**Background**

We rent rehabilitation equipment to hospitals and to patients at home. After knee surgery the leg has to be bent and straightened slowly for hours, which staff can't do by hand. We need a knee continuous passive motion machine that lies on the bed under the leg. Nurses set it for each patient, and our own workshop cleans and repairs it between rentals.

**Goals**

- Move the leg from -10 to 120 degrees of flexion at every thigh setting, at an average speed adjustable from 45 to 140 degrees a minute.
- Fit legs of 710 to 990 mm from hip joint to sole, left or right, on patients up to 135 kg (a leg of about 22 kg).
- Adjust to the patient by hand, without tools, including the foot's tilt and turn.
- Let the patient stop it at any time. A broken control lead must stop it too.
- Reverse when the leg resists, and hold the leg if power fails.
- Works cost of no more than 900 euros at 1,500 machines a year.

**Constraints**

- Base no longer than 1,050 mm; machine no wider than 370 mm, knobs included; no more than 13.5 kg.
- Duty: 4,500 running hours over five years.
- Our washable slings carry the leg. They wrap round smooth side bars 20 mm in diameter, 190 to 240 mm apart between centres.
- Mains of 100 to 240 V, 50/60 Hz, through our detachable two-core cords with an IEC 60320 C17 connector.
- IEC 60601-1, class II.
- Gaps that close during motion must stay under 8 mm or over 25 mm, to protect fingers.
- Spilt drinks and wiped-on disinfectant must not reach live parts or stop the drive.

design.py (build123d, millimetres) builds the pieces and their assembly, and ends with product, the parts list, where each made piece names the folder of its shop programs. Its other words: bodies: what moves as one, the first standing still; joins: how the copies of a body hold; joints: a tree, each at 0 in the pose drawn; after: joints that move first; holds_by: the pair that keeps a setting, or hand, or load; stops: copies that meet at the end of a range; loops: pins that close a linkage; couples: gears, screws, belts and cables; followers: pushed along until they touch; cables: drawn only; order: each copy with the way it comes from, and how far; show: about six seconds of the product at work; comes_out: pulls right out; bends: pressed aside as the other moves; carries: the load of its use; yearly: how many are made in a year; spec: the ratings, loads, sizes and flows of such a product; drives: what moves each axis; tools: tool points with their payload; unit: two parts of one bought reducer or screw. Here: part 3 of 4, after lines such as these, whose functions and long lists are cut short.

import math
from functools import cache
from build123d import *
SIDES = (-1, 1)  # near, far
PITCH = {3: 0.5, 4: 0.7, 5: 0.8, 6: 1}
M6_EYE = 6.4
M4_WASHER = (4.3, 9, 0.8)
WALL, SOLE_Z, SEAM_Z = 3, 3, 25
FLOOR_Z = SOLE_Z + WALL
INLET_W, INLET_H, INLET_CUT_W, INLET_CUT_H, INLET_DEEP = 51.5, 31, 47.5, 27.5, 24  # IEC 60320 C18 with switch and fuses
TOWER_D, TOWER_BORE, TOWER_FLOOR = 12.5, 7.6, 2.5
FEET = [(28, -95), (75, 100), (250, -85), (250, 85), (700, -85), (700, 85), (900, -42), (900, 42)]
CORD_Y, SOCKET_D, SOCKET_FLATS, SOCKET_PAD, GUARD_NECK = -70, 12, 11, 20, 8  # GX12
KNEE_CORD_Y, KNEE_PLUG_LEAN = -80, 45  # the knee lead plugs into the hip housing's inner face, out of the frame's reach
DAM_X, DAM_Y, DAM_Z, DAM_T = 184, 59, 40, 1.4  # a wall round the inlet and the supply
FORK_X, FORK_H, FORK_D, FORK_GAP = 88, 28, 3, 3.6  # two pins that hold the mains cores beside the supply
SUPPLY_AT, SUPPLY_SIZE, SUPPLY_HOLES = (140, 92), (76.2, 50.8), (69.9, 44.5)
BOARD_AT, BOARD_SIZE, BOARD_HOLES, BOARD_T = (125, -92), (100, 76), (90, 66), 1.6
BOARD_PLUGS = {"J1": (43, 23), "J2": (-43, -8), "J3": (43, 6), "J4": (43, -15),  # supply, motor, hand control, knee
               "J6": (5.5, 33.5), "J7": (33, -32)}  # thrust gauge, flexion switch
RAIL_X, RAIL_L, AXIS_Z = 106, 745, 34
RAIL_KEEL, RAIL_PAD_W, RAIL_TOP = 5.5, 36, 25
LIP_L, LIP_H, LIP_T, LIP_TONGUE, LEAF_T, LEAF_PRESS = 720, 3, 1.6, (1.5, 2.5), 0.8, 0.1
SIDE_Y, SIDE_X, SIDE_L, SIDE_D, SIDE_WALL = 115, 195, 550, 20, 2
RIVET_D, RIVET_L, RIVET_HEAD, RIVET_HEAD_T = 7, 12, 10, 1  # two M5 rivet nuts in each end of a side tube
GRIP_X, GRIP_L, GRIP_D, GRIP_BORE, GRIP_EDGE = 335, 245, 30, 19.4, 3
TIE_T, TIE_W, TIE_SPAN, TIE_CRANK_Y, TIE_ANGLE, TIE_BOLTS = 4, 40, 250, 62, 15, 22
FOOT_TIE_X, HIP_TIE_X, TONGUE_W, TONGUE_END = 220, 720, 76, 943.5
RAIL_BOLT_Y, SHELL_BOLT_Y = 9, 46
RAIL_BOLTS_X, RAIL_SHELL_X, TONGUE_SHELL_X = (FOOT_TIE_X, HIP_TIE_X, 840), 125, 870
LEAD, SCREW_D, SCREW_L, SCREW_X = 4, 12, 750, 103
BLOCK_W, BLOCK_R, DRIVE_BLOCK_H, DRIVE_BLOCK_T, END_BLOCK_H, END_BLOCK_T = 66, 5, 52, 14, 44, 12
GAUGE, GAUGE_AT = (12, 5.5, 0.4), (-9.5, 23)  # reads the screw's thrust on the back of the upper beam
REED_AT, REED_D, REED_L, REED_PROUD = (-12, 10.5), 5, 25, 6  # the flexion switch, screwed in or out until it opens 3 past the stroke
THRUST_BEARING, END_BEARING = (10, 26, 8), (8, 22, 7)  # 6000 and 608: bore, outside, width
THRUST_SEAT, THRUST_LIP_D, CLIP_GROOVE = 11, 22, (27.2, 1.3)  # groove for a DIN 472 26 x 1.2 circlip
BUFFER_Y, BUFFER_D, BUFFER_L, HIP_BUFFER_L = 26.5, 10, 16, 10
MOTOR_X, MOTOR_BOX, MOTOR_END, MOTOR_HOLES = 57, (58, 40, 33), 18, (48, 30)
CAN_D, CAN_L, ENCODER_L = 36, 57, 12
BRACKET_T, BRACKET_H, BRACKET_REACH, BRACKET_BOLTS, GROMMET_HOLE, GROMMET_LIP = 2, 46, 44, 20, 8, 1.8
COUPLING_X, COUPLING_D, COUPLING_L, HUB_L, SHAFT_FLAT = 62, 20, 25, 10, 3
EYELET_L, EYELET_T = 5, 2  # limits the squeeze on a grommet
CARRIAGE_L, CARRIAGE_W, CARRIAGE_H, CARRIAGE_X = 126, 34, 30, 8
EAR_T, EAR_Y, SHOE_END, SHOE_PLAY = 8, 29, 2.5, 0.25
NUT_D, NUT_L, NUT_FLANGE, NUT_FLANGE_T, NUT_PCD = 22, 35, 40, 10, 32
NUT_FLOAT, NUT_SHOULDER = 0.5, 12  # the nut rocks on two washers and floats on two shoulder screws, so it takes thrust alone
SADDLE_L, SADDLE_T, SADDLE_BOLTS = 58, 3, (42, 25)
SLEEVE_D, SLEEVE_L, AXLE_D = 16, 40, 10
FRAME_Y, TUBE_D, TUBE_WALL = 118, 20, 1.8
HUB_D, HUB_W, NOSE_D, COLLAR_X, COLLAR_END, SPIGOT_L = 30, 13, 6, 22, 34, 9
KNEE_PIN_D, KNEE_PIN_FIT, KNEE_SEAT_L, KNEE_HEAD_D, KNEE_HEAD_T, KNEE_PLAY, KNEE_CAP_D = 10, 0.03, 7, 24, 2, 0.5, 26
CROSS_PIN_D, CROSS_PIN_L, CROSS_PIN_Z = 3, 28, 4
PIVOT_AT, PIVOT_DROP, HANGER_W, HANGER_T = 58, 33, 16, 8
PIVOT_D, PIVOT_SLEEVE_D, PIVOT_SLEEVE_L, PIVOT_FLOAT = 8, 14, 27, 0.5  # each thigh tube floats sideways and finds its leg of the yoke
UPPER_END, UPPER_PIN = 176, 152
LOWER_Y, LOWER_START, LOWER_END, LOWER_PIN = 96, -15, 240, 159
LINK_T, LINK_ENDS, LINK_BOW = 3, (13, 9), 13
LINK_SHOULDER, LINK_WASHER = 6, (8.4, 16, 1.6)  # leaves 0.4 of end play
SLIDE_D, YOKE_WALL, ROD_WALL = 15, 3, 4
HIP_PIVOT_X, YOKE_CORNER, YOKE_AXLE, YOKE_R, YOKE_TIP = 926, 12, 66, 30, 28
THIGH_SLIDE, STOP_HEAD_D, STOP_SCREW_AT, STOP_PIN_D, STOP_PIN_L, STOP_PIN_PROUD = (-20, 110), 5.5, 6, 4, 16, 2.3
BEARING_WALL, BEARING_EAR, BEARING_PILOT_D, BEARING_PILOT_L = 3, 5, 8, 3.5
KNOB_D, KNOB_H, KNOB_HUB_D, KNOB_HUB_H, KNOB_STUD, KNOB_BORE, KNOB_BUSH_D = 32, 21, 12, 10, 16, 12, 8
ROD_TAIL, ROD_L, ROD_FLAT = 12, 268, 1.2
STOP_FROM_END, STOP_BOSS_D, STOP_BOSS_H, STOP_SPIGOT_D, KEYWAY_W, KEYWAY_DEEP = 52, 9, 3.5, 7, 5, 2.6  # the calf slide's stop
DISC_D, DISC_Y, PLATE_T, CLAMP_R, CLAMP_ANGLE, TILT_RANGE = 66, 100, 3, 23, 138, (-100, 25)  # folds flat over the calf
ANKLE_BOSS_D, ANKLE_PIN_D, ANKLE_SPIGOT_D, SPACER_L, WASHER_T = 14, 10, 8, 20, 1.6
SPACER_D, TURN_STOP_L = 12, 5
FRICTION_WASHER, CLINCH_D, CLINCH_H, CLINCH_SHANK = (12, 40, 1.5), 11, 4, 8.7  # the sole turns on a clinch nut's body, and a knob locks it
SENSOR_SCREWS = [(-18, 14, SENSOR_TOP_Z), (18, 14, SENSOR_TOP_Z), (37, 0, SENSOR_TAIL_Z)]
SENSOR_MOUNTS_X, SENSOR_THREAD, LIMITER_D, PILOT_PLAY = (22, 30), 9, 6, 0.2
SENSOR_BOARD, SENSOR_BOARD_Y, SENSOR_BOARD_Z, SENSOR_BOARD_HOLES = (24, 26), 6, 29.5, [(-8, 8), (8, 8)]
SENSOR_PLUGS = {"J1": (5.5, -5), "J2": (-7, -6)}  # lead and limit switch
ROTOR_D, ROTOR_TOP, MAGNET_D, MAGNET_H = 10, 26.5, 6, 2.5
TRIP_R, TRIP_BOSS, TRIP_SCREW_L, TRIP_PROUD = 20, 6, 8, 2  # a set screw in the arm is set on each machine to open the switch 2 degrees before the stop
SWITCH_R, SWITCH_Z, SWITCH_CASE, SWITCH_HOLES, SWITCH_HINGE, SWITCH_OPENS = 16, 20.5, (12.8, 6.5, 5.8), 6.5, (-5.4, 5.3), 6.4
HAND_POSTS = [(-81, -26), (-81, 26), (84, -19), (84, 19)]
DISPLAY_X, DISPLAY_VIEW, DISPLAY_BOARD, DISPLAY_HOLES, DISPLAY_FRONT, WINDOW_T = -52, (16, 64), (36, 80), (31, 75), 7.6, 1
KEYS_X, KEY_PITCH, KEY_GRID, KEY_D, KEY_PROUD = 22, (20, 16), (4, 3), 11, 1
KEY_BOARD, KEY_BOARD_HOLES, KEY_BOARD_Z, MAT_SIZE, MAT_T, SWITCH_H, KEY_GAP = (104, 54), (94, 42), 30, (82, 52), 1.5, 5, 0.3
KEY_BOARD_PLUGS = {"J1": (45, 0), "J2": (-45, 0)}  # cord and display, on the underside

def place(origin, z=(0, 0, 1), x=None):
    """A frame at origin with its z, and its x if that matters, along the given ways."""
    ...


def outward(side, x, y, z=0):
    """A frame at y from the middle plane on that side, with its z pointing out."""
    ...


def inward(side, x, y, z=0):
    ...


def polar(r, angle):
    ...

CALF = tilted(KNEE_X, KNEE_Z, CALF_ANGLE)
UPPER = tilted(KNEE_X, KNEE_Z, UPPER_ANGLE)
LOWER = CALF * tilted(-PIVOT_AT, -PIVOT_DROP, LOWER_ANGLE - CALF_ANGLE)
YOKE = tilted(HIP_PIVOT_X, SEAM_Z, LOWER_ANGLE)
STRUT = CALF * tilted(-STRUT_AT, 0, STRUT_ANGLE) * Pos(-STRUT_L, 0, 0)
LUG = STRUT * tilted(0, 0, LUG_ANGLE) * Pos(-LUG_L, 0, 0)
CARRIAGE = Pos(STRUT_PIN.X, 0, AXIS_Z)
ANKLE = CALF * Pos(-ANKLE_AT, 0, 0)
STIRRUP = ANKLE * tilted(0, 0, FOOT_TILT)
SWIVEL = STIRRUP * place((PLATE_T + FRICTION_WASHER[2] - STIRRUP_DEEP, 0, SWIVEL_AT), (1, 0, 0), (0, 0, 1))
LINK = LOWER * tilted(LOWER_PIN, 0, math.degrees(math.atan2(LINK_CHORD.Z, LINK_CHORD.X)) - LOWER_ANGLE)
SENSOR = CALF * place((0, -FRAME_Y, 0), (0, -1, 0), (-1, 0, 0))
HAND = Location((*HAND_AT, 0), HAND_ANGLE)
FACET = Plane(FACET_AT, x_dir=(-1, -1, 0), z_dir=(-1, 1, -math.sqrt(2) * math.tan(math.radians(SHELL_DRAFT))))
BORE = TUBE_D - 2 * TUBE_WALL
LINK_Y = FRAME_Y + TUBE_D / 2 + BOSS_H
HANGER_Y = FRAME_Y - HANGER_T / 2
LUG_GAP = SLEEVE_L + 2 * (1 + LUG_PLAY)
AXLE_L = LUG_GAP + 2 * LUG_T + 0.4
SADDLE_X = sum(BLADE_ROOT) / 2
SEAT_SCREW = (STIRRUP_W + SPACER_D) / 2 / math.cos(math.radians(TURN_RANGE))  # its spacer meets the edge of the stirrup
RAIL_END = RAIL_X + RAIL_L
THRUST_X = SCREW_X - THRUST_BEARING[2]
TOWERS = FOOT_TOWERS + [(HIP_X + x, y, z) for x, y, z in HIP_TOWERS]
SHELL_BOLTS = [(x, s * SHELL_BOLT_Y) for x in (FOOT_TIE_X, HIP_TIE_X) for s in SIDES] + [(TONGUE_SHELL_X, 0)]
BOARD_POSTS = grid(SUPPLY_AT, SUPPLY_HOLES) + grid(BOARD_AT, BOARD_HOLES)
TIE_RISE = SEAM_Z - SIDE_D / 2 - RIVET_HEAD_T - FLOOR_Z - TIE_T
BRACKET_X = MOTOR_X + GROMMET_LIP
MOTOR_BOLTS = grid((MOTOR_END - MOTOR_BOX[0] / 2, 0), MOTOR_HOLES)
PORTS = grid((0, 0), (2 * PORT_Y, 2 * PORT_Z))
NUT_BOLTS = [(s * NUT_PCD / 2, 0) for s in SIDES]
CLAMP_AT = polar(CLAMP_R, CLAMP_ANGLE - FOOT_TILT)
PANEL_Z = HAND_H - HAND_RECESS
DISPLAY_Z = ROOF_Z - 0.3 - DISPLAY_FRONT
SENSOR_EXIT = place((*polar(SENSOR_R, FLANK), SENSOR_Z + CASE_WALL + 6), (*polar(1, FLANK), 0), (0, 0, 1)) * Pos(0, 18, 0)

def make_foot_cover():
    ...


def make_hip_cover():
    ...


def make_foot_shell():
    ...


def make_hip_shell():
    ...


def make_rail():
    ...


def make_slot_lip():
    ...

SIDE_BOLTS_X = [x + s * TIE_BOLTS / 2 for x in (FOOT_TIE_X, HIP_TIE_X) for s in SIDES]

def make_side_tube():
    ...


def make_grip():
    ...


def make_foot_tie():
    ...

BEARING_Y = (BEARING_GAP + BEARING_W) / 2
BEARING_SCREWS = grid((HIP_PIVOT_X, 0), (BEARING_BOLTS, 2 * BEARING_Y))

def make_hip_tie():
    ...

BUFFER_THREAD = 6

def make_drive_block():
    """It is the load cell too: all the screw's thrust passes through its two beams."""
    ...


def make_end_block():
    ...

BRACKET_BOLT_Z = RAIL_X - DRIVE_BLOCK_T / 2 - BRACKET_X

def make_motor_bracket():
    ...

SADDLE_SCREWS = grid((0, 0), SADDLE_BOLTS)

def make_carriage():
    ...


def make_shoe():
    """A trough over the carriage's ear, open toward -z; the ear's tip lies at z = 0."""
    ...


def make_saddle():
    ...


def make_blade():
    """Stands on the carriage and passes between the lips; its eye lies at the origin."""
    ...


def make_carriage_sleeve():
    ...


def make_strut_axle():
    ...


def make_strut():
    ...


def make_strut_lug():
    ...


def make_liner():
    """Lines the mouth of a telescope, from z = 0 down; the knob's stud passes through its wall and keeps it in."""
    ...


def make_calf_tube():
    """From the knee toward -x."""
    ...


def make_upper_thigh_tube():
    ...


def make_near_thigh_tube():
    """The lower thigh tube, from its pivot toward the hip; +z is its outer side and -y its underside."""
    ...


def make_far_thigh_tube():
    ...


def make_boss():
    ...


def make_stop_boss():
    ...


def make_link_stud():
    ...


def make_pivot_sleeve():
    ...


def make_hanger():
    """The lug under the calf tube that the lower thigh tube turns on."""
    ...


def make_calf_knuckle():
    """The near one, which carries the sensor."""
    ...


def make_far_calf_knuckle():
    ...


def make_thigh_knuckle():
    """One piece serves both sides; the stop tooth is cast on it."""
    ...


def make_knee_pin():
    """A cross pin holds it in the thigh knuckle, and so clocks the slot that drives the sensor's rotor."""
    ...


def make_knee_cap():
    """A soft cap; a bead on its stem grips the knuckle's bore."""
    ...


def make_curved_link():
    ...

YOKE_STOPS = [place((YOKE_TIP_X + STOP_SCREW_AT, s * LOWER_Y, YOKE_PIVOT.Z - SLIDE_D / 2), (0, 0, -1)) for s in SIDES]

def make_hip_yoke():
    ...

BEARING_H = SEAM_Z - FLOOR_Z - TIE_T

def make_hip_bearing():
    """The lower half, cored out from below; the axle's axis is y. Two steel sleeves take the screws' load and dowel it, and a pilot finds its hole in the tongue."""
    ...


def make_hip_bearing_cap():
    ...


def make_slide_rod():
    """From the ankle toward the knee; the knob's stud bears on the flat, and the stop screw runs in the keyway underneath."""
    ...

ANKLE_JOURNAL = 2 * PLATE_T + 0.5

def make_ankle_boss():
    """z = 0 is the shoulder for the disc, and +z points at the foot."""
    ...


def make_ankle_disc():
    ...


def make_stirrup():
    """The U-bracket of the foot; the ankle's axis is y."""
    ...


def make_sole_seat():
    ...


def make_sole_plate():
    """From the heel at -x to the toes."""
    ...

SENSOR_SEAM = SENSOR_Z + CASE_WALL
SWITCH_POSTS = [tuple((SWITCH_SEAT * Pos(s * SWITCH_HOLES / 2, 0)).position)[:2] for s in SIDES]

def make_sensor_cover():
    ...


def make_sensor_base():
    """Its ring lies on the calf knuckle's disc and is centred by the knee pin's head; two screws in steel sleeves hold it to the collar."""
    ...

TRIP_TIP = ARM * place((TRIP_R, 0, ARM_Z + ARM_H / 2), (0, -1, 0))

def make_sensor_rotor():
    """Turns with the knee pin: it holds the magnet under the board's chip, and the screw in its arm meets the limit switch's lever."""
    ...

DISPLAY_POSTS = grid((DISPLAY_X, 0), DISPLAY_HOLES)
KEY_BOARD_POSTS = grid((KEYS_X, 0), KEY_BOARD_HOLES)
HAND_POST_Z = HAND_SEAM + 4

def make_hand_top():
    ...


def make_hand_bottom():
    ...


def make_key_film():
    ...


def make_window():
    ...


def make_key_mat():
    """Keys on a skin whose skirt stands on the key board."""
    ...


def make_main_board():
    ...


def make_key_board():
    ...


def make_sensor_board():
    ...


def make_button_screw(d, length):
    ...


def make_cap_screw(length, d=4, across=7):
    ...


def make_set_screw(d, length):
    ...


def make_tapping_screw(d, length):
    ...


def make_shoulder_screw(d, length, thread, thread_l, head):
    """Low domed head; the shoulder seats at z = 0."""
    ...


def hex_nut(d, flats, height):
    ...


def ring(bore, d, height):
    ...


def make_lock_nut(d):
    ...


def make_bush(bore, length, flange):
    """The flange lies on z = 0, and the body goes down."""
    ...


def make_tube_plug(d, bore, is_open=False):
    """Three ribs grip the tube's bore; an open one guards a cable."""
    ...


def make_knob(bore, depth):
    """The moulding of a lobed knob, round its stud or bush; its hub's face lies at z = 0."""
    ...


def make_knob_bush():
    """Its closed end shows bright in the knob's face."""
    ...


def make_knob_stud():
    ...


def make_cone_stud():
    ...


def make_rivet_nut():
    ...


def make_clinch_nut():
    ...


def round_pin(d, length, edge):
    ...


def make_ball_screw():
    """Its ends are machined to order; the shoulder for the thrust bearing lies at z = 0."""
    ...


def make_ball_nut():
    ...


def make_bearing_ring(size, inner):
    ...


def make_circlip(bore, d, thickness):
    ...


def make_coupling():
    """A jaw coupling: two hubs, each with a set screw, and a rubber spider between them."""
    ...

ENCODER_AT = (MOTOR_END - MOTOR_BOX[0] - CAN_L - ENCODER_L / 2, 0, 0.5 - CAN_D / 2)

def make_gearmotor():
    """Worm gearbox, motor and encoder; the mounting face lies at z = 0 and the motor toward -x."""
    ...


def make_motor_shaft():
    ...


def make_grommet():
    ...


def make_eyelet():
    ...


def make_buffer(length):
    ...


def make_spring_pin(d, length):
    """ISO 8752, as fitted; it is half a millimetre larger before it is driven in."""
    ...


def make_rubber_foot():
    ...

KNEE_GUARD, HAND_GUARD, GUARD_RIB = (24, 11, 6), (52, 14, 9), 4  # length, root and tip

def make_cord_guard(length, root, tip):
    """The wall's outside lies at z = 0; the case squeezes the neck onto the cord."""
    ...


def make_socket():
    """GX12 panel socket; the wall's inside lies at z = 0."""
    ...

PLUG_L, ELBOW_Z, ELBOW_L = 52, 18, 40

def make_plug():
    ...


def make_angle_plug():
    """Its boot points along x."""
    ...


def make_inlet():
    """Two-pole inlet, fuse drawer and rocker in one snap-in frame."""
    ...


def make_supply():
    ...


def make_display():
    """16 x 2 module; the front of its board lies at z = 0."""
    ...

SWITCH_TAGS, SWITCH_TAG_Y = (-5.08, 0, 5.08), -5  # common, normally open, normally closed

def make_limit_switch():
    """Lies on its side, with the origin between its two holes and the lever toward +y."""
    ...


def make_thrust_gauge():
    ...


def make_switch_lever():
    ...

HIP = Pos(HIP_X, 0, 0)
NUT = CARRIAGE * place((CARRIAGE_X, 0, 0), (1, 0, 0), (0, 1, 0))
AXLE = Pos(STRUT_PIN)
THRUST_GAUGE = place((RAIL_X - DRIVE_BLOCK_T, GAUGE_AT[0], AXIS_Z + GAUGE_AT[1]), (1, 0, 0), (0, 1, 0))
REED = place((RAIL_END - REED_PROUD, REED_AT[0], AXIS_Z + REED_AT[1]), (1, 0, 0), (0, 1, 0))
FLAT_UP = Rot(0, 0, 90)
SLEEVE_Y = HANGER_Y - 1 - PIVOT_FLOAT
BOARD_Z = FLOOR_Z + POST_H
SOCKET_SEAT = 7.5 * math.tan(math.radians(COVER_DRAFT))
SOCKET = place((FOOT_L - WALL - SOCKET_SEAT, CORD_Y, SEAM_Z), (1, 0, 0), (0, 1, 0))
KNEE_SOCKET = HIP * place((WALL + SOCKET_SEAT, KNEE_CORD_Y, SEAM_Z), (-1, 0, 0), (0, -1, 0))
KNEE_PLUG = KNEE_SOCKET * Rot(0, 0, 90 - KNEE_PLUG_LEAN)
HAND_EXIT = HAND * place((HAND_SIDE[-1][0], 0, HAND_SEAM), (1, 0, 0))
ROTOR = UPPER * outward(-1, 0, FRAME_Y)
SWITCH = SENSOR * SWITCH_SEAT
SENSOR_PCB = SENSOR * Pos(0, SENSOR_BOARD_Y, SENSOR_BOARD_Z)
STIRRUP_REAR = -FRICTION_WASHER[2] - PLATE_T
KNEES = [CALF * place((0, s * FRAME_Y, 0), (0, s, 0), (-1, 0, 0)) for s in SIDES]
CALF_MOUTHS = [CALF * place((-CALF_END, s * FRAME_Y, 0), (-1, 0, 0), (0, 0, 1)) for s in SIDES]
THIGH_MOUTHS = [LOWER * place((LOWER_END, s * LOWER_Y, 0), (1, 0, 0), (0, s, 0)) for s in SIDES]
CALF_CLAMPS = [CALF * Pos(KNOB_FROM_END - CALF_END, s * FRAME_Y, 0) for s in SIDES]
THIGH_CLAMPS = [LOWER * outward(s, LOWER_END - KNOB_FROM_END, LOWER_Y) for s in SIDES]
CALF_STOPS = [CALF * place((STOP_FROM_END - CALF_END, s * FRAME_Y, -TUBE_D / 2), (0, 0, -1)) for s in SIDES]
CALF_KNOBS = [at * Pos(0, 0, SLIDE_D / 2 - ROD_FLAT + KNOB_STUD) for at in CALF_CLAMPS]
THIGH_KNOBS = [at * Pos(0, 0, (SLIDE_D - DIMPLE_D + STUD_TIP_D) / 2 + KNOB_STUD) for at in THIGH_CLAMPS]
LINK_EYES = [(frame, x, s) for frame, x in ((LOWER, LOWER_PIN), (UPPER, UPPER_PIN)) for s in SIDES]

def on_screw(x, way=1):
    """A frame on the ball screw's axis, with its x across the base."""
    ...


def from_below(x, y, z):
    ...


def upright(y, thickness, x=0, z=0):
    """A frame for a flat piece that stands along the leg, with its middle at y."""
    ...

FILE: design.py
def on_clamp(side, y, frame=outward):
    return STIRRUP * frame(side, CLAMP_AT[0], y, CLAMP_AT[1])


CLAMP_KNOBS = [on_clamp(s, DISC_Y + PLATE_T + SPACER_L) for s in SIDES] + [SWIVEL * from_below(0, 0, STIRRUP_REAR - WASHER_T)]  # two at the ankle, and one behind the sole


if __name__ == "__main__":
    side_tube, grip, slot_lip, shoe, strut_lug, calf_tube = make_side_tube(), make_grip(), make_slot_lip(), make_shoe(), make_strut_lug(), make_calf_tube()
    thigh_knuckle, knee_pin, knee_cap, hanger, boss = make_thigh_knuckle(), make_knee_pin(), make_knee_cap(), make_hanger(), make_boss()
    upper_thigh_tube, link_stud, pivot_sleeve, curved_link = make_upper_thigh_tube(), make_link_stud(), make_pivot_sleeve(), make_curved_link()
    hip_bearing, hip_bearing_cap, slide_rod, ankle_boss, ankle_disc = make_hip_bearing(), make_hip_bearing_cap(), make_slide_rod(), make_ankle_boss(), make_ankle_disc()
    rail_screw, side_screw, shell_screw, sole_screw = make_button_screw(5, 10), make_button_screw(5, 16), make_button_screw(4, 8), make_button_screw(6, 20)
    cover_screw, post_screw, panel_screw, sensor_screw = make_tapping_screw(3.5, 13), make_tapping_screw(2.9, 9.5), make_tapping_screw(2.2, 6.5), make_tapping_screw(2.2, 9.5)
    block_screw, bracket_screw, stop_screw, set_screw = make_cap_screw(25), make_cap_screw(8), make_cap_screw(6, 3, STOP_HEAD_D), make_set_screw(4, 6)
    saddle_screw, axle_screw, ankle_screw, clamp_screw, sole_nut = make_button_screw(4, 8), make_button_screw(6, 12), make_button_screw(6, 10), make_button_screw(6, 35), make_lock_nut(6)
    motor_screw, pivot_screw, link_screw = make_button_screw(4, 12), make_shoulder_screw(PIVOT_D, 30, 6, 8, 14), make_shoulder_screw(PIVOT_D, LINK_SHOULDER, 6, 8, 14)
    axle_bush, knee_bush, pivot_bush, link_bush = make_bush(AXLE_D, 10, 18), make_bush(KNEE_PIN_D, 12, 15), make_bush(PIVOT_D, 10, 15), make_bush(PIVOT_D, 4, 15)
    liner, stop_boss, rivet_nut, socket, socket_nut = make_liner(), make_stop_boss(), make_rivet_nut(), make_socket(), hex_nut(SOCKET_D, 14, 2)
    nut_screw, m4_washer, link_washer, thigh_stud = make_shoulder_screw(4, NUT_SHOULDER, 3, 6, 7), ring(*M4_WASHER), ring(*LINK_WASHER), make_cone_stud()
    cross_pin, magnet = make_spring_pin(CROSS_PIN_D, CROSS_PIN_L), round_pin(MAGNET_D, MAGNET_H, 0.15)
    limiter, bearing_sleeve = ring(4.3, LIMITER_D, SENSOR_SEAM - TUBE_D / 2), ring(4.3, LIMITER_D, BEARING_H + BEARING_EAR)
    mount_screw, switch_screw, hip_buffer = make_button_screw(4, 16), make_tapping_screw(1.7, 9.5), make_buffer(HIP_BUFFER_L)
    tube_plug, rod_plug, cable_bush = make_tube_plug(TUBE_D, BORE), make_tube_plug(SLIDE_D, SLIDE_D - 2 * ROD_WALL), make_tube_plug(SIDE_D, SIDE_D - 2 * SIDE_WALL, True)
    knob, knob_stud, washer, spacer = make_knob(6, KNOB_BORE), make_knob_stud(), ring(M6_EYE, 12, WASHER_T), ring(M6_EYE, SPACER_D, SPACER_L)
    bush_knob, knob_bush = make_knob(KNOB_BUSH_D, KNOB_H), make_knob_bush()
    rubber_foot, buffer, grommet, eyelet = make_rubber_foot(), make_buffer(BUFFER_L), make_grommet(), make_eyelet()
    assembly = Compound(children=[
        make_foot_shell(),  # Foot shell-1
        make_foot_cover(),  # Foot cover-1
        HIP * make_hip_shell(),  # Hip shell-1
        HIP * make_hip_cover(),  # Hip cover-1
        Pos(RAIL_X, 0, AXIS_Z) * make_rail(),  # Rail-1
        *[Location((RAIL_X + LIP_L / 2, 0, AXIS_Z + RAIL_TOP), turn) * slot_lip for turn in (180, 0)],  # Slot lip
        *[Pos(SIDE_X, s * SIDE_Y, SEAM_Z) * side_tube for s in SIDES],  # Side tube
        *[Pos(GRIP_X, s * SIDE_Y, SEAM_Z) * grip for s in SIDES],  # Grip
        Pos(FOOT_TIE_X, 0, FLOOR_Z) * make_foot_tie(),  # Foot tie-1
        Pos(HIP_TIE_X, 0, FLOOR_Z) * make_hip_tie(),  # Hip tie-1
        *[from_below(x, s * RAIL_BOLT_Y, FLOOR_Z) * rail_screw for x in RAIL_BOLTS_X for s in SIDES],  # Rail screw
        *[from_below(x, s * SIDE_Y, FLOOR_Z + TIE_RISE) * side_screw for x in SIDE_BOLTS_X for s in SIDES],  # Side screw
        *[from_below(x, s * SIDE_Y, SEAM_Z - SIDE_D / 2) * rivet_nut for s in SIDES for x in SIDE_BOLTS_X],  # Rivet nut
        *[place((SIDE_X + SIDE_L / 2 * (1 + s), -SIDE_Y, SEAM_Z), (s, 0, 0)) * cable_bush for s in SIDES],  # Cable bush
        *[from_below(x, y, SOLE_Z) * shell_screw for x, y in SHELL_BOLTS],  # Shell screw
        from_below(RAIL_SHELL_X, 0, SOLE_Z) * make_button_screw(4, 12),  # Keel screw-1
        *[from_below(x, y, z - 1 - TOWER_FLOOR) * cover_screw for x, y, z in TOWERS],  # Cover screw
        *[Pos(x, y, SOLE_Z) * rubber_foot for x, y in FEET],  # Rubber foot
        Pos(*SUPPLY_AT, BOARD_Z) * make_supply(),  # Power supply-1
        Pos(*BOARD_AT, BOARD_Z) * make_main_board(),  # Main board-1
        *[Pos(x, y, BOARD_Z + BOARD_T) * post_screw for x, y in BOARD_POSTS],  # Board screw
        FACET.location * make_inlet(),  # Mains inlet-1
        SOCKET * socket,  # Hand socket-1
        SOCKET * Pos(0, 0, WALL + SOCKET_SEAT) * socket_nut,  # Socket nut-1
        SOCKET * make_plug(),  # Hand plug-1
        KNEE_SOCKET * socket,  # Knee socket-1
        KNEE_SOCKET * Pos(0, 0, WALL + SOCKET_SEAT) * socket_nut,  # Knee socket nut-1
        KNEE_PLUG * make_angle_plug(),  # Knee plug-1
        SENSOR * SENSOR_EXIT * make_cord_guard(*KNEE_GUARD),  # Cord guard-1
        HAND_EXIT * make_cord_guard(*HAND_GUARD),  # Hand cord guard-1
        on_screw(RAIL_X) * make_drive_block(),  # Drive block-1
        THRUST_GAUGE * make_thrust_gauge(),  # Thrust gauge-1
        on_screw(RAIL_END, -1) * make_end_block(),  # End block-1
        REED * round_pin(REED_D, REED_L, 0.4),  # Flexion switch-1
        REED * Pos(0, 0, REED_PROUD + END_BLOCK_T) * hex_nut(REED_D, 8, 2.5),  # Flexion switch nut-1
        *[at * Pos(*port) * block_screw for at in (on_screw(RAIL_X - DRIVE_BLOCK_T, -1), on_screw(RAIL_END + END_BLOCK_T)) for port in PORTS],  # Block screw
        *[on_screw(RAIL_X) * Pos(s * BUFFER_Y, 0) * buffer for s in SIDES],  # Buffer
        *[on_screw(RAIL_END, -1) * Pos(s * BUFFER_Y, 0) * hip_buffer for s in SIDES],  # Hip buffer
        on_screw(SCREW_X) * FLAT_UP * make_ball_screw(),  # Ball screw-1
        on_screw(THRUST_X) * make_bearing_ring(THRUST_BEARING, False),  # Thrust bearing outer ring-1
        on_screw(THRUST_X) * make_bearing_ring(THRUST_BEARING, True),  # Thrust bearing inner ring-1
        on_screw(SCREW_X) * make_circlip(23, CLIP_GROOVE[0], 1.2),  # Bore circlip-1
        on_screw(THRUST_X - 2) * ring(10, 14, 2),  # Spacer ring-1
        on_screw(THRUST_X - 7) * hex_nut(10, 16, 5),  # Bearing nut-1
        on_screw(SCREW_X + SCREW_L) * make_bearing_ring(END_BEARING, False),  # End bearing outer ring-1
        on_screw(SCREW_X + SCREW_L) * make_bearing_ring(END_BEARING, True),  # End bearing inner ring-1
        on_screw(SCREW_X + SCREW_L + END_BEARING[2]) * make_circlip(7.6, 11, 0.8),  # Shaft circlip-1
        on_screw(COUPLING_X) * FLAT_UP * make_coupling(),  # Coupling-1
        *[Pos(COUPLING_X + x, 0, AXIS_Z + SHAFT_FLAT + 6) * set_screw for x in (HUB_L / 2, COUPLING_L - HUB_L / 2)],  # Set screw
        on_screw(MOTOR_X) * make_gearmotor(),  # Gearmotor-1
        on_screw(MOTOR_X) * FLAT_UP * make_motor_shaft(),  # Motor shaft-1
        on_screw(BRACKET_X) * make_motor_bracket(),  # Motor bracket-1
        *[on_screw(MOTOR_X) * Pos(*at) * grommet for at in MOTOR_BOLTS],  # Motor grommet
        *[on_screw(MOTOR_X) * Pos(*at) * eyelet for at in MOTOR_BOLTS],  # Grommet sleeve
        *[on_screw(MOTOR_X + EYELET_L + EYELET_T) * Pos(*at) * motor_screw for at in MOTOR_BOLTS],  # Motor screw
        *[outward(1, BRACKET_X + BRACKET_BOLT_Z, BLOCK_W / 2 + BRACKET_T, AXIS_Z + s * BRACKET_BOLTS / 2) * bracket_screw for s in SIDES],  # Bracket screw
        CARRIAGE * Pos(CARRIAGE_X, 0, 0) * make_carriage(),  # Carriage-1
        NUT * Pos(*REED_AT, CARRIAGE_L - MAGNET_H) * magnet,  # Carriage magnet-1
        NUT * Pos(0, 0, -M4_WASHER[2]) * make_ball_nut(),  # Ball nut-1
        *[NUT * from_below(*at, z) * m4_washer for z in (0, -M4_WASHER[2] - NUT_FLANGE_T) for at in NUT_BOLTS],  # Nut washer
        *[NUT * from_below(*at, 0) * nut_screw for at in NUT_BOLTS],  # Nut screw
        *[CARRIAGE * outward(s, CARRIAGE_X + CARRIAGE_L / 2, EAR_Y) * shoe for s in SIDES],  # Shoe
        CARRIAGE * Pos(SADDLE_X, 0, CARRIAGE_H / 2) * make_saddle(),  # Saddle-1
        *[CARRIAGE * Pos(SADDLE_X + x, y, CARRIAGE_H / 2 + SADDLE_T) * saddle_screw for x, y in SADDLE_SCREWS],  # Saddle screw
        AXLE * upright(0, 0) * make_blade(),  # Blade-1
        AXLE * upright(0, SLEEVE_L) * make_carriage_sleeve(),  # Carriage sleeve-1
        *[AXLE * outward(s, 0, SLEEVE_L / 2) * axle_bush for s in SIDES],  # Axle bush
        AXLE * upright(0, AXLE_L) * make_strut_axle(),  # Strut axle-1
        *[AXLE * outward(s, 0, AXLE_L / 2) * washer for s in SIDES],  # Axle washer
        *[AXLE * outward(s, 0, AXLE_L / 2 + WASHER_T) * axle_screw for s in SIDES],  # Axle screw
        STRUT * make_strut(),  # Strut-1
        *[LUG * outward(s, 0, LUG_GAP / 2) * strut_lug for s in SIDES],  # Strut lug
        *[CALF * Pos(0, s * FRAME_Y, 0) * calf_tube for s in SIDES],  # Calf tube
        KNEES[0] * make_calf_knuckle(),  # Calf knuckle-1
        KNEES[1] * make_far_calf_knuckle(),  # Far calf knuckle-1
        *[CALF * upright(s * FRAME_Y, HANGER_T, -PIVOT_AT, -PIVOT_DROP) * hanger for s in SIDES],  # Hanger
        *[at * Pos(0, 0, TUBE_D / 2) * boss for at in CALF_CLAMPS + THIGH_CLAMPS + [UPPER * outward(s, UPPER_PIN, FRAME_Y) for s in SIDES]],  # Boss
        *[at * liner for at in CALF_MOUTHS + THIGH_MOUTHS],  # Liner
        *[at * stop_boss for at in CALF_STOPS],  # Stop boss

        *[at * Pos(0, 0, STOP_BOSS_H) * shell_screw for at in CALF_STOPS],  # Calf stop screw
        *[at * knob for at in CALF_KNOBS],  # Slide knob
        *[at * knob_stud for at in CALF_KNOBS],  # Knob stud
        *[at * knob for at in THIGH_KNOBS],  # Thigh knob
        *[at * thigh_stud for at in THIGH_KNOBS],  # Thigh stud
        *[at * from_below(0, 0, 0.5) * knee_bush for at in KNEES],  # Knee bush
        *[UPPER * outward(s, 0, FRAME_Y) * knee_pin for s in SIDES],  # Knee pin
        *[UPPER * Pos(0, s * (FRAME_Y - CROSS_PIN_Z), -CROSS_PIN_L / 2) * cross_pin for s in SIDES],  # Cross pin
        *[UPPER * inward(s, 0, FRAME_Y) * thigh_knuckle for s in SIDES],  # Thigh knuckle
        *[UPPER * inward(s, 0, FRAME_Y - HUB_W) * knee_cap for s in SIDES],  # Knee cap
        *[UPPER * outward(s, 0, FRAME_Y) * upper_thigh_tube for s in SIDES],  # Upper thigh tube
        LOWER * outward(-1, 0, LOWER_Y) * make_near_thigh_tube(),  # Near thigh tube-1
        LOWER * outward(1, 0, LOWER_Y) * make_far_thigh_tube(),  # Far thigh tube-1
        *[frame * place((x, s * y, 0), (x, 0, 0)) * tube_plug for frame, x, y in ((LOWER, LOWER_START, LOWER_Y), (UPPER, UPPER_END, FRAME_Y)) for s in SIDES],  # Tube plug
        *[LOWER * inward(s, 0, SLEEVE_Y) * pivot_sleeve for s in SIDES],  # Pivot sleeve
        *[LOWER * at * pivot_bush for s in SIDES for at in (outward(s, 0, SLEEVE_Y), inward(s, 0, SLEEVE_Y - PIVOT_SLEEVE_L))],  # Pivot bush
        *[LOWER * inward(s, 0, HANGER_Y) * pivot_screw for s in SIDES],  # Pivot screw
        *[LOWER * outward(s, LOWER_PIN, LOWER_Y + TUBE_D / 2) * link_stud for s in SIDES],  # Link stud
        *[LINK * upright(s * (LINK_Y + 1 + LINK_T / 2), LINK_T) * curved_link for s in SIDES],  # Curved link
        *[frame * inward(s, x, LINK_Y + 1) * link_bush for frame, x, s in LINK_EYES],  # Link bush
        *[frame * outward(s, x, LINK_Y + LINK_SHOULDER - LINK_WASHER[2]) * link_washer for frame, x, s in LINK_EYES],  # Link washer
        *[frame * outward(s, x, LINK_Y) * link_screw for frame, x, s in LINK_EYES],  # Link screw
        YOKE * make_hip_yoke(),  # Hip yoke-1
        YOKE * Pos(0, 0, STOP_PIN_PROUD + SLIDE_D / 2 - STOP_PIN_L) * make_spring_pin(STOP_PIN_D, STOP_PIN_L),  # Stop pin-1
        *[YOKE * at * stop_screw for at in YOKE_STOPS],  # Thigh stop screw
        *[Pos(HIP_PIVOT_X, s * BEARING_Y, SEAM_Z) * hip_bearing for s in SIDES],  # Hip bearing
        *[Pos(HIP_PIVOT_X, s * BEARING_Y, SEAM_Z) * hip_bearing_cap for s in SIDES],  # Hip bearing cap
        *[Pos(x, y, SEAM_Z - BEARING_H) * bearing_sleeve for x, y in BEARING_SCREWS],  # Bearing sleeve
        *[Pos(x, y, SEAM_Z + BEARING_EAR) * m4_washer for x, y in BEARING_SCREWS],  # Bearing washer
        *[Pos(x, y, SEAM_Z + BEARING_EAR + M4_WASHER[2]) * block_screw for x, y in BEARING_SCREWS],  # Bearing screw
        *[ANKLE * Pos(0, s * FRAME_Y, 0) * slide_rod for s in SIDES],  # Slide rod
        *[ANKLE * place((-ROD_TAIL, s * FRAME_Y, 0), (-1, 0, 0)) * rod_plug for s in SIDES],  # Rod plug
        *[ANKLE * inward(s, 0, DISC_Y + PLATE_T) * ankle_boss for s in SIDES],  # Ankle boss
        *[ANKLE * upright(s * (DISC_Y + PLATE_T / 2), PLATE_T) * ankle_disc for s in SIDES],  # Ankle disc
        *[ANKLE * inward(s, 0, DISC_Y + PLATE_T - ANKLE_JOURNAL) * washer for s in SIDES],  # Ankle washer
        *[ANKLE * inward(s, 0, DISC_Y + PLATE_T - ANKLE_JOURNAL - WASHER_T) * ankle_screw for s in SIDES],  # Ankle screw
        STIRRUP * make_stirrup(),  # Stirrup-1
        *[on_clamp(s, DISC_Y - PLATE_T, inward) * clamp_screw for s in SIDES],  # Clamp screw
        *[on_clamp(s, DISC_Y + PLATE_T) * spacer for s in SIDES],  # Clamp spacer
        *[at * bush_knob for at in CLAMP_KNOBS],  # Clamp knob
        *[at * knob_bush for at in CLAMP_KNOBS],  # Knob bush
        SWIVEL * make_sole_seat(),  # Sole seat-1
        SWIVEL * Pos(0, 0, PLATE_T) * make_sole_plate(),  # Sole plate-1
        SWIVEL * from_below(SEAT_SCREW, 0, 0) * ring(M6_EYE, SPACER_D, TURN_STOP_L),  # Turn stop-1
        *[SWIVEL * Pos(x, 0, 2 * PLATE_T) * sole_screw for x in (0, SEAT_SCREW)],  # Sole screw
        SWIVEL * from_below(0, 0, 0) * make_clinch_nut(),  # Swivel nut-1
        SWIVEL * from_below(0, 0, 0) * ring(*FRICTION_WASHER),  # Friction washer-1
        SWIVEL * from_below(0, 0, STIRRUP_REAR) * ring(M6_EYE, 18, WASHER_T),  # Sole washer-1
        SWIVEL * from_below(SEAT_SCREW, 0, -TURN_STOP_L) * sole_nut,  # Sole nut-1
        SENSOR * make_sensor_base(),  # Sensor base-1
        SENSOR * make_sensor_cover(),  # Sensor cover-1
        *[SENSOR * Pos(x, 0, TUBE_D / 2) * limiter for x in SENSOR_MOUNTS_X],  # Sensor sleeve
        *[SENSOR * Pos(x, 0, SENSOR_SEAM) * mount_screw for x in SENSOR_MOUNTS_X],  # Sensor mount screw
        *[SENSOR * Pos(*at) * sensor_screw for at in SENSOR_SCREWS],  # Sensor screw
        ROTOR * make_sensor_rotor(),  # Sensor rotor-1
        ROTOR * Pos(0, 0, ROTOR_TOP - MAGNET_H) * magnet,  # Magnet-1
        ROTOR * TRIP_TIP * Pos(0, 0, TRIP_SCREW_L) * make_set_screw(3, TRIP_SCREW_L),  # Trip screw-1
        SENSOR_PCB * make_sensor_board(),  # Sensor board-1
        *[SENSOR_PCB * Pos(*at, BOARD_T) * panel_screw for at in SENSOR_BOARD_HOLES],  # Sensor board screw
        SWITCH * make_limit_switch(),  # Limit switch-1
        SWITCH * make_switch_lever(),  # Switch lever-1
        *[SENSOR * Pos(*at, SWITCH_Z + SWITCH_CASE[2]) * switch_screw for at in SWITCH_POSTS],  # Switch screw
        HAND * make_hand_bottom(),  # Hand control bottom-1
        HAND * make_hand_top(),  # Hand control top-1
        HAND * Pos(0, 0, PANEL_Z) * make_key_film(),  # Key film-1
        HAND * Pos(DISPLAY_X, 0, PANEL_Z - WINDOW_T) * make_window(),  # Window-1
        HAND * make_key_mat(),  # Key mat-1
        HAND * Pos(KEYS_X, 0, KEY_BOARD_Z - BOARD_T) * make_key_board(),  # Key board-1
        HAND * Pos(DISPLAY_X, 0, DISPLAY_Z) * make_display(),  # Display-1
        *[HAND * from_below(*at, z - BOARD_T) * panel_screw for posts, z in ((KEY_BOARD_POSTS, KEY_BOARD_Z), (DISPLAY_POSTS, DISPLAY_Z)) for at in posts],  # Panel screw
        *[HAND * from_below(*at, HAND_POST_Z - 2) * post_screw for at in HAND_POSTS],  # Case screw
    ])


# The product

STEEL, STRONG, STAINLESS, ALUMINIUM = "mild steel S235", "structural steel S355", "stainless steel 304", "aluminium 6061-T6"
TEAL, GREY, IVORY = "#5fb8a8", "#c9cacb paint", "#dcdad3 plastic"
BALL_SCREW = "ball screw and nut 12 x 4, thread 750 long, 8.8 kN"
GEARMOTOR = "DC motor with self-locking worm gearbox 58 x 40 and Hall encoder, can 36, 24 V 1.4 A, 200 rpm, 0.65 N m, shaft 8"
LIMIT_SWITCH = "lever microswitch 13 x 6 with solder tags, changeover, 3 A"
STUD_KNOB, CONE_KNOB, BUSH_KNOB = "lobed knob 32, M6x16 stud", "lobed knob 32, M6x16 hardened stud with cone point", "lobed knob 32, M6 threaded bush"
HAND_GX, KNEE_GX = "round panel socket GX12 with two flats, 6 pins, 3 A", "round panel socket GX12 with two flats, 5 pins, 3 A"
ALONG, ACROSS, RISING = [1, 0, 0], [0, 1, 0], [0, 0, 1]
X_, Y_, Z_ = [-1, 0, 0], [0, -1, 0], [0, 0, -1]


def at(frame, x=0, y=0, z=0):
    return [round(v, 3) for v in (frame * Pos(x, y, z)).position]


def way(frame, x=0, y=0, z=0):
    return [round(v, 5) for v in (frame * Pos(x, y, z)).position - frame.position]


def copies(name, *numbers):
    return [f"{name}-{n}" for n in numbers]


def each(name, count):
    return copies(name, *range(1, count + 1))


def one(*names, n=1):
    return [f"{name}-{n}" for name in names]


def both(*names):
    return one(*names) + one(*names, n=2)


def thread(male, d, z0, z1, xy=(0, 0), pitch=None):
    return {"male": male, "d": d, "pitch": pitch or PITCH[d], "from": [*xy, z0], "to": [*xy, z1]}


def bought(name, material, finish, **more):
    return {"bought": name, "material": material, "finish": finish, **more}


def put(names, source=None, travel=40, **more):
    return {"put": names if isinstance(names, list) else [names], **({"from": source, "travel": travel} if source else {}), **more}


def group(name, *steps):
    return {"group": name, "steps": list(steps)}


MADE = {
    "Foot shell": ("ABS V0", IVORY), "Foot cover": ("ABS V0", TEAL + " plastic"), "Hip shell": ("ABS V0", IVORY), "Hip cover": ("ABS V0", TEAL + " plastic"),
    "Rail": ("aluminium 6063-T6", "aluminium"), "Slot lip": ("rubber EPDM", "black rubber"), "Side tube": ("aluminium 6063-T6", "aluminium"),
    "Foot tie": (STEEL, "zinc steel"), "Hip tie": ("structural steel S700MC", "zinc steel"), "Motor bracket": (STEEL, "zinc steel"),
    "Drive block": (ALUMINIUM, "aluminium"), "End block": (ALUMINIUM, "aluminium"), "Carriage": ("aluminium 6063-T6", "aluminium"), "Shoe": ("acetal (POM)", "white plastic"),
    "Saddle": (STRONG, "zinc steel"), "Blade": ("structural steel S690QL", "zinc steel"), "Carriage sleeve": (STEEL, "zinc steel"), "Strut axle": ("stainless steel 303", "stainless steel"),
    "Strut": (STEEL, GREY), "Strut lug": (STEEL, GREY), "Calf tube": (STEEL, GREY), "Calf knuckle": (STAINLESS, GREY), "Hanger": (STEEL, GREY), "Boss": (STEEL, GREY),
    "Thigh knuckle": (STAINLESS, GREY), "Upper thigh tube": (STEEL, GREY), "Near thigh tube": (STEEL, GREY), "Far thigh tube": (STEEL, GREY), "Pivot sleeve": (STEEL, GREY), "Link stud": (STEEL, GREY),
    "Knee pin": ("stainless steel 303", "stainless steel"), "Knee cap": ("TPE", "black plastic"), "Liner": ("acetal (POM)", "black plastic"), "Curved link": (STAINLESS, "chrome"), "Hip yoke": (STAINLESS, "chrome"),
    "Hip bearing": ("acetal (POM)", "black plastic"), "Hip bearing cap": ("acetal (POM)", "black plastic"),
    "Slide rod": (STAINLESS, "chrome"), "Ankle boss": (STAINLESS, "chrome"), "Ankle disc": (STAINLESS, "chrome"),
    "Stirrup": (STEEL, TEAL + " paint"), "Sole seat": ("aluminium 5052-H32", TEAL + " paint"), "Sole plate": ("aluminium 5052-H32", TEAL + " paint"),
    "Sensor base": ("ABS", "white plastic"), "Sensor cover": ("ABS", "white plastic"),
    "Hand control bottom": ("ABS", "black plastic"), "Hand control top": ("ABS", "black plastic"), "Key film": ("PET", TEAL + " plastic"), "Window": ("acrylic", "clear"),
    "Key mat": ("silicone", "white rubber"), "Main board": ("FR4", "green plastic"), "Key board": ("FR4", "green plastic"),
    "Sensor board": ("FR4", "green plastic"), "Sensor rotor": ("ABS", "white plastic"), "Stop boss": (STEEL, GREY), "Far calf knuckle": (STAINLESS, GREY),
}
# Screws that clamp metal, the coupling's set screws and the bearing nut get medium thread locker; the hip bearings' clamp their steel sleeves, with 2.5 N m.
# Those that pass through ABS get none: they have a nylon patch, and take 0.8 N m. The trip screw has a patch too.
STANDARD = {
    "Rail screw": "ISO7380 M5x10", "Side screw": "ISO7380 M5x16", "Shell screw": "ISO7380 M4x8", "Keel screw": "ISO7380 M4x12",
    "Cover screw": "TAPPING 3.5x13", "Board screw": "TAPPING 2.9x9.5", "Case screw": "TAPPING 2.9x9.5", "Panel screw": "TAPPING 2.2x6.5", "Sensor screw": "TAPPING 2.2x9.5",
    "Rubber foot": "FOOT 20x3", "Block screw": "ISO4762 M4x25", "Bracket screw": "ISO4762 M4x8", "Nut washer": "ISO7089 M4", "Bearing screw": "ISO4762 M4x25",
    "Bearing washer": "ISO7089 M4", "Trip screw": "ISO4026 M3x8", "Flexion switch nut": "ISO4035 M5",
    "Thrust bearing outer ring": "BEARING 6000", "Thrust bearing inner ring": "BEARING 6000", "End bearing outer ring": "BEARING 608", "End bearing inner ring": "BEARING 608",
    "Motor screw": "ISO7380 M4x12", "Bearing nut": "ISO4035 M10x1", "Set screw": "ISO4026 M4x6", "Saddle screw": "ISO7380 M4x8", "Axle screw": "ISO7380 M6x12", "Ankle screw": "ISO7380 M6x10",
    "Ankle washer": "ISO7089 M6", "Clamp screw": "ISO7380 M6x35", "Sole screw": "ISO7380 M6x20", "Sole nut": "ISO7040 M6",
    "Sensor mount screw": "ISO7380 M4x16", "Sensor board screw": "TAPPING 2.2x6.5", "Switch screw": "TAPPING 1.7x9.5",
    "Axle washer": "ISO7089 M6", "Thigh stop screw": "ISO4762 M3x6", "Calf stop screw": "ISO7380 M4x8", "Swivel nut": "CLINCH M6",
}
UNITS = {
    "Grip": bought("foam grip 30 x 245, for a tube of 20", "foam", "black foam", grams=14),
    "Power supply": bought("open frame power supply 100-240 V to 24 V, 1.9 A, 45 W, medical class II", "FR4", "dark green plastic", grams=90),
    "Mains inlet": bought("2-pin mains inlet C18 for class II, with two-pole switch and two fuses 1.6 A, 250 V, snap-in, 3 mm", "PA6", "black plastic", grams=28),
    **{name: bought(unit, "zinc", "nickel", grams=6, threads=[thread(True, SOCKET_D, 0, 10.5, pitch=1)]) for name, unit in (("Hand socket", HAND_GX), ("Knee socket", KNEE_GX))},
    **{name: bought(unit, "brass", "nickel", grams=1, threads=[thread(False, SOCKET_D, 0, 2, pitch=1)]) for name, unit in (("Socket nut", HAND_GX), ("Knee socket nut", KNEE_GX))},
    "Hand plug": bought("round cable plug GX12 with boot, 6 pins, 3 A", "zinc", "black plastic", grams=14, threads=[thread(False, SOCKET_D, 6, 10.5, pitch=1)]),
    "Knee plug": bought("right-angle cable plug GX12 with boot, 5 pins, 3 A", "zinc", "black plastic", grams=15, threads=[thread(False, SOCKET_D, 6, 10.5, pitch=1)]),
    "Rivet nut": bought("blind rivet nut M5, flat head, sheet 0.5-3, steel", "steel", "zinc steel", grams=2, threads=[thread(False, 5, -6.5, -RIVET_L)]),
    "Cord guard": bought("cord grip with bend guard, cord 4, hole 8", "rubber", "black rubber"),
    "Hand cord guard": bought("cord grip with long ribbed bend guard, cord 4, hole 8", "rubber", "black rubber"),
    "Buffer": bought("rubber buffer 10 x 16, M4 stud", "rubber", "black rubber", grams=3, threads=[thread(True, 4, 0, -BUFFER_THREAD)]),
    "Hip buffer": bought("rubber buffer 10 x 10, M4 stud", "rubber", "black rubber", grams=2.5, threads=[thread(True, 4, 0, -BUFFER_THREAD)]),
    "Nut screw": bought("low-head shoulder screw 4 x 12, M3, 12.9", "steel", "blackened steel", threads=[thread(True, 3, 0, -6)]),
    "Ball screw": bought(BALL_SCREW, "bearing steel", "bright steel", grams=660, threads=[thread(True, 10, -16, -9, pitch=1)]),
    "Ball nut": bought(BALL_SCREW, "bearing steel", "grey steel", grams=115),
    "Bore circlip": bought("internal circlip DIN 472 26 x 1.2", "spring steel", "blackened steel", flexible=True),
    "Shaft circlip": bought("external circlip DIN 471 8 x 0.8", "spring steel", "blackened steel", flexible=True),
    "Spacer ring": bought("shim ring 10 x 14 x 2", "steel", "bright steel"),
    "Coupling": bought("jaw coupling 20 x 25, bores 8 and 8, 3 N m", "aluminium", "aluminium", grams=18,
                       threads=[{"male": False, "d": 4, "pitch": PITCH[4], "from": [4, 0, z], "to": [COUPLING_D / 2, 0, z]} for z in (HUB_L / 2, COUPLING_L - HUB_L / 2)]),
    "Gearmotor": bought(GEARMOTOR, "zinc alloy", "zinc alloy", grams=480, threads=[thread(False, 4, 0, -6, xy) for xy in MOTOR_BOLTS]),
    "Motor shaft": bought(GEARMOTOR, "steel", "steel", grams=19),
    "Motor grommet": bought("rubber grommet, hole 8, bore 5, panel 2", "rubber", "black rubber"),
    "Grommet sleeve": bought("flanged sleeve for a grommet, 4.2 x 5 x 5, flange 11", "steel", "zinc steel"),
    "Pivot screw": bought("low-head shoulder screw 8 x 30, M6", "steel", "stainless steel", threads=[thread(True, 6, 0, -8)]),
    "Link screw": bought("low-head shoulder screw 8 x 6, M6", "steel", "stainless steel", threads=[thread(True, 6, 0, -8)]),
    "Link washer": bought("ptfe washer M8, 8.4 x 16 x 1.6", "PTFE", "white plastic"),
    "Axle bush": bought("flanged plain bush 10 x 12 x 10, flange 18, plastic", "acetal (POM)", "dark grey plastic"),
    "Knee bush": bought("flanged plain bush 10 x 12 x 12, flange 15, plastic", "acetal (POM)", "dark grey plastic"),
    "Pivot bush": bought("flanged plain bush 8 x 10 x 10, flange 15, plastic", "acetal (POM)", "dark grey plastic"),
    "Link bush": bought("flanged plain bush 8 x 10 x 4, flange 15, plastic", "acetal (POM)", "dark grey plastic"),
    "Stop pin": bought("slotted spring pin 4 x 16 to ISO 8752, for a drilled hole", "spring steel", "blackened steel", grams=1),
    "Cross pin": bought("slotted spring pin 3 x 28 to ISO 8752, for a drilled hole", "spring steel", "stainless steel", grams=1),
    "Cable bush": bought("open tube end plug for tube dia. 20 x 2, bore 12", "LDPE", "black plastic"),
    "Tube plug": bought("tube end plug for tube dia. 20 x 1-2", "LDPE", "black plastic"),
    "Rod plug": bought("tube end plug for tube dia. 15 x 4", "LDPE", "black plastic"),
    "Slide knob": bought(STUD_KNOB, "PA6", "black plastic", grams=9),
    "Knob stud": bought(STUD_KNOB, "steel", "zinc steel", grams=6, threads=[thread(True, 6, 0, -KNOB_STUD)]),
    "Thigh knob": bought(CONE_KNOB, "PA6", "black plastic", grams=9),
    "Thigh stud": bought(CONE_KNOB, "steel", "zinc steel", grams=6, threads=[thread(True, 6, 0, 2.5 - KNOB_STUD)]),
    "Clamp knob": bought(BUSH_KNOB, "PA6", "black plastic", grams=8),
    "Knob bush": bought(BUSH_KNOB, "brass", "nickel", grams=6, threads=[thread(False, 6, 0, KNOB_BORE)]),
    "Clamp spacer": bought("aluminium round spacer M6 x 20, plain, outside 12", "aluminium", "aluminium"),
    "Turn stop": bought("round spacer M6 x 5, bore 6.4, outside 12, steel", "steel", "zinc steel"),
    "Friction washer": bought("vulcanised fibre washer 12 x 40 x 1.5", "phenolic laminate", "dark grey plastic"),
    "Sole washer": bought("large or penny washer ISO7093 M6, 18 x 1.6, zinc steel", "steel", "zinc steel"),
    "Sensor sleeve": bought("compression limiter M4, 4.3 x 6 x 8.5", "steel", "zinc steel"),
    "Bearing sleeve": bought("compression limiter M4, 4.3 x 6 x 20", "steel", "zinc steel"),
    "Thrust gauge": bought("foil strain gauge 12 x 5.5, full bridge 1 kohm for a double bending beam, 5 V, sealed, with four leads", "polyimide", "#b5772e plastic", grams=0.1),
    "Flexion switch": bought("reed switch in a threaded barrel M5 x 25, normally closed, 0.25 A, with two leads", "stainless steel", "stainless steel", grams=2.5, threads=[thread(True, REED_D, 0, REED_L)]),
    "Carriage magnet": bought("disc magnet 6 x 2.5, magnetised along its axis", "NdFeB", "nickel", grams=0.5),
    "Magnet": bought("disc magnet 6 x 2.5, magnetised across its diameter", "NdFeB", "nickel", grams=0.5),
    "Limit switch": bought(LIMIT_SWITCH, "PBT", "black plastic", grams=0.5),
    "Switch lever": bought(LIMIT_SWITCH, "stainless steel 301", "stainless steel", grams=0.1),
    "Display": bought("character LCD module 1602, 16 x 2, 5 V", "FR4", "#9fb0a8 plastic", grams=33),
}

# Electrics
# Mains, 100 to 240 V, 0.5 A: inlet with its two fuses and two-pole switch -> two cores -> power supply. Class II, so no earth.
# 24 V, 1.9 A: power supply -> two cores -> main board J1, fuse F1. 5 V, 0.5 A: converter U1 on the main board.
# Motor, 24 V, 1.4 A, and its encoder, 5 V: bridge U3 (3.6 A, limited to 1.5 A) -> J2 -> six cores.
# It gives 11 W for 34 W, so its single-start worm runs at about 45 % and locks itself; there is no brake.
# Thrust gauge on the drive block, 5 V, 5 mA: four cores -> J6 -> converter U4. It lies between the screw and the rail, so it reads the load whether the motor drives or holds back.
# Knee, 5 V: J4 -> five cores through the near side tube -> socket in the hip housing -> plug and coiled lead -> sensor board J1.
# Three cores serve the magnetic angle sensor. U2 checks it against the encoder, works out the thigh's setting from the two, and from that the leg's angle.
# Two cores lead the bridge's extend input through the limit switch's closed contact: with the switch open or the lead cut, the motor can only flex the knee.
# Flexion switch, 5 V: J7 -> two cores through the near side tube. They lead the bridge's flex input through its closed contact, which the carriage's magnet opens.
# U2 reads both inputs behind their switches, and can drive neither there.
# Hand control, 5 V: J3 -> six cores -> socket, plug and cord -> key board J1; key board J2 -> flat cable -> display.
# Stop key: its own core drops relay K1, which takes the 24 V off the bridge and brakes the motor; so does a cut or unplugged cord, and so can U2.
# U2 keeps K1 in only by pulsing the watchdog U5, which drops it 50 ms after the last pulse.
# K1 then stays off until the start key, on a core of its own too, is pressed.
CORD_D, LEAD_D, CORE_D, COIL_R, COIL_PITCH = 4, 2.4, 1.8, 5.5, 4.5


def through(body, frame, *points):
    """Points of a cable, each with the way it runs there, in a frame on a body."""
    return [[body, at(frame, *point), way(frame, *heading)] for point, heading in points]


def coil(start, end, body):
    """The turns of a coiled lead, four points to each; body(t) says what carries them."""
    axis = Vector(end) - Vector(start)
    frame, count = place(start, axis), 4 * round(axis.length / COIL_PITCH)
    return [point for k in range(count + 1)
            for point in through(body(k / count), frame, ((*polar(COIL_R, 90 * k), axis.length * k / count), (*polar(1, 90 * k + 90), COIL_PITCH / (2 * math.pi * COIL_R))))]


def on_board(plug, dy=0, dz=0):
    return BOARD_AT[0] + BOARD_PLUGS[plug][0], BOARD_AT[1] + BOARD_PLUGS[plug][1] + dy, BOARD_Z + BOARD_T + dz


def cable(d, finish, *runs):
    return {"d": d, "finish": finish, "through": [point for run in runs for point in run]}


WORLD = Location()
SUPPLY_IN, SUPPLY_OUT, SUPPLY_TOP = SUPPLY_AT[0] - 34.5, SUPPLY_AT[0] + 34.5, BOARD_Z + BOARD_T + 9
UNDER_RAIL, PAST_DAM = FLOOR_Z + TIE_T / 2, DAM_X + 8
IN_TUBE = (-SIDE_Y, SEAM_Z - SIDE_D / 2 + RIVET_L + CORD_D / 2 + 0.1)  # over the rivet nuts
BESIDE_IT = (IN_TUBE[0] - 3.3, IN_TUBE[1] - 0.6)
KNEE_COIL = at(HIP, 20, -150, 92), at(SENSOR * SENSOR_EXIT, z=KNEE_GUARD[0] + 12)
CABLES = [
    *[cable(CORE_D, colour, through("base", FACET.location, ((14, 4 * s, -INLET_DEEP - 8), Z_)),
            through("base", WORLD, ((FORK_X, SUPPLY_AT[1] + s * CORE_D / 2, FLOOR_Z + FORK_H - 4), ALONG), ((SUPPLY_IN - 6, SUPPLY_AT[1] + 3 * s, 38), ALONG), ((SUPPLY_IN, SUPPLY_AT[1] + 3 * s, SUPPLY_TOP), Z_)))
      for s, colour in zip(SIDES, ("brown plastic", "blue plastic"))],
    *[cable(CORE_D, colour, through("base", WORLD, ((SUPPLY_OUT, SUPPLY_AT[1] + 3 * s, SUPPLY_TOP), RISING), ((DAM_X, SUPPLY_AT[1] - 4 + 3 * s, DAM_Z + 7), [0.8, -0.6, 0]),
                                    ((PAST_DAM + 2 * s, 66, 28), [0, -0.5, -0.85]), ((PAST_DAM + 2 * s, 38, UNDER_RAIL), Y_), ((PAST_DAM + 2 * s, -38, UNDER_RAIL), Y_),
                                    ((184 + 2 * s, -60, 36), [-0.5, -0.5, 0.7]), (on_board("J1", 1.25 * s, 24), Z_), (on_board("J1", 1.25 * s), Z_)))
      for s, colour in zip(SIDES, ("red plastic", "black plastic"))],
    cable(CORD_D, "grey plastic", through("base", WORLD, (on_board("J2"), RISING)), through("base", on_screw(MOTOR_X) * Pos(*ENCODER_AT), ((0, 0, CAN_D / 2 + 2), Z_))),
    cable(CORD_D, "grey plastic", through("base", WORLD, (on_board("J3"), RISING), ((195, -84, 46), ALONG), ((240, CORD_Y, SEAM_Z + 3), ALONG)), through("base", SOCKET, ((0, 0, -6.5), RISING))),
    cable(CORD_D, "black rubber", through("base", SOCKET, ((0, 0, 20), RISING), ((0, 0, PLUG_L), RISING)),
          coil((345, CORD_Y, SEAM_Z - 3), (575, CORD_Y, 12), lambda t: "base"),
          through("base", WORLD, ((612, -105, 3), Y_), ((600, -170, 2), [-0.4, -0.9, 0]), ((550, -230, 3), [-0.85, -0.5, 0.1])),
          through("base", HAND_EXIT, ((0, 0, HAND_GUARD[0]), Z_), ((0, 0, -8), Z_)),
          through("base", HAND, ((KEYS_X + KEY_BOARD_PLUGS["J1"][0], 0, KEY_BOARD_Z - BOARD_T), RISING))),
    cable(1, "grey plastic", through("base", HAND, ((KEYS_X + KEY_BOARD_PLUGS["J2"][0], 0, KEY_BOARD_Z - BOARD_T), Z_), ((KEYS_X - 50, 0, 16), X_), ((DISPLAY_X + DISPLAY_HOLES[0] / 2, 0, DISPLAY_Z - BOARD_T), RISING))),
    cable(CORD_D, "grey plastic",
          through("base", WORLD, (on_board("J4"), RISING), ((SIDE_X, *IN_TUBE), ALONG), ((SIDE_X + SIDE_L, *IN_TUBE), ALONG), ((SIDE_X + SIDE_L + 18, -98, SEAM_Z), ACROSS),
                  ((SIDE_X + SIDE_L, KNEE_CORD_Y, SEAM_Z), X_)), through("base", KNEE_SOCKET, ((0, 0, -6.5), RISING))),
    cable(LEAD_D, "grey plastic",
          through("base", WORLD, (on_board("J7"), RISING), ((172, -122, 40), ALONG), ((SIDE_X, *BESIDE_IT), ALONG), ((SIDE_X + SIDE_L, *BESIDE_IT), ALONG), ((790, -102, 32), [0.85, 0.5, 0.1]),
                  ((RAIL_END, -54, 42), [0.75, 0.65, 0.1])), through("base", REED, ((-12, 0, REED_L + 14), ALONG), ((0, 0, REED_L), Z_))),
    cable(LEAD_D, "grey plastic", through("base", THRUST_GAUGE, ((2 - GAUGE[0] / 2, 0, -GAUGE[2]), [-0.5, 0, -0.85])),
          through("base", WORLD, ((88, -34, 57), [0.3, -0.95, 0]), ((112, -54, 50), [0.9, -0.3, -0.3]), (on_board("J6", dz=18), Z_), (on_board("J6"), Z_))),
    cable(CORD_D, "black rubber", through("base", KNEE_PLUG, ((10, 0, ELBOW_Z), ALONG), ((ELBOW_L, 0, ELBOW_Z), ALONG)), through("base", HIP, ((0, -136, 76), [0.7, -0.55, 0.45])),
          coil(*KNEE_COIL, lambda t: "base" if t < 0.5 else "calf"),
          through("calf", SENSOR * SENSOR_EXIT, ((0, 0, KNEE_GUARD[0]), Z_), ((0, 0, -6), Z_)), through("calf", SENSOR_PCB, ((*SENSOR_PLUGS["J1"], BOARD_T + 2.4), X_))),
    *[cable(1, "yellow plastic", through("calf", SWITCH, ((s * SWITCH_TAGS[2], SWITCH_TAG_Y, SWITCH_CASE[2] / 2), Z_)),
            through("calf", SENSOR_PCB, ((8, 1.5 * s - 17, 5), X_), ((SENSOR_PLUGS["J2"][0] + 2, s - 11, 8), [-0.6, 0.8, 0]), ((SENSOR_PLUGS["J2"][0], SENSOR_PLUGS["J2"][1] + s, BOARD_T), Z_)))
      for s in SIDES],
]

CALF_KNUCKLE = {1: "Calf knuckle-1", 2: "Far calf knuckle-1"}
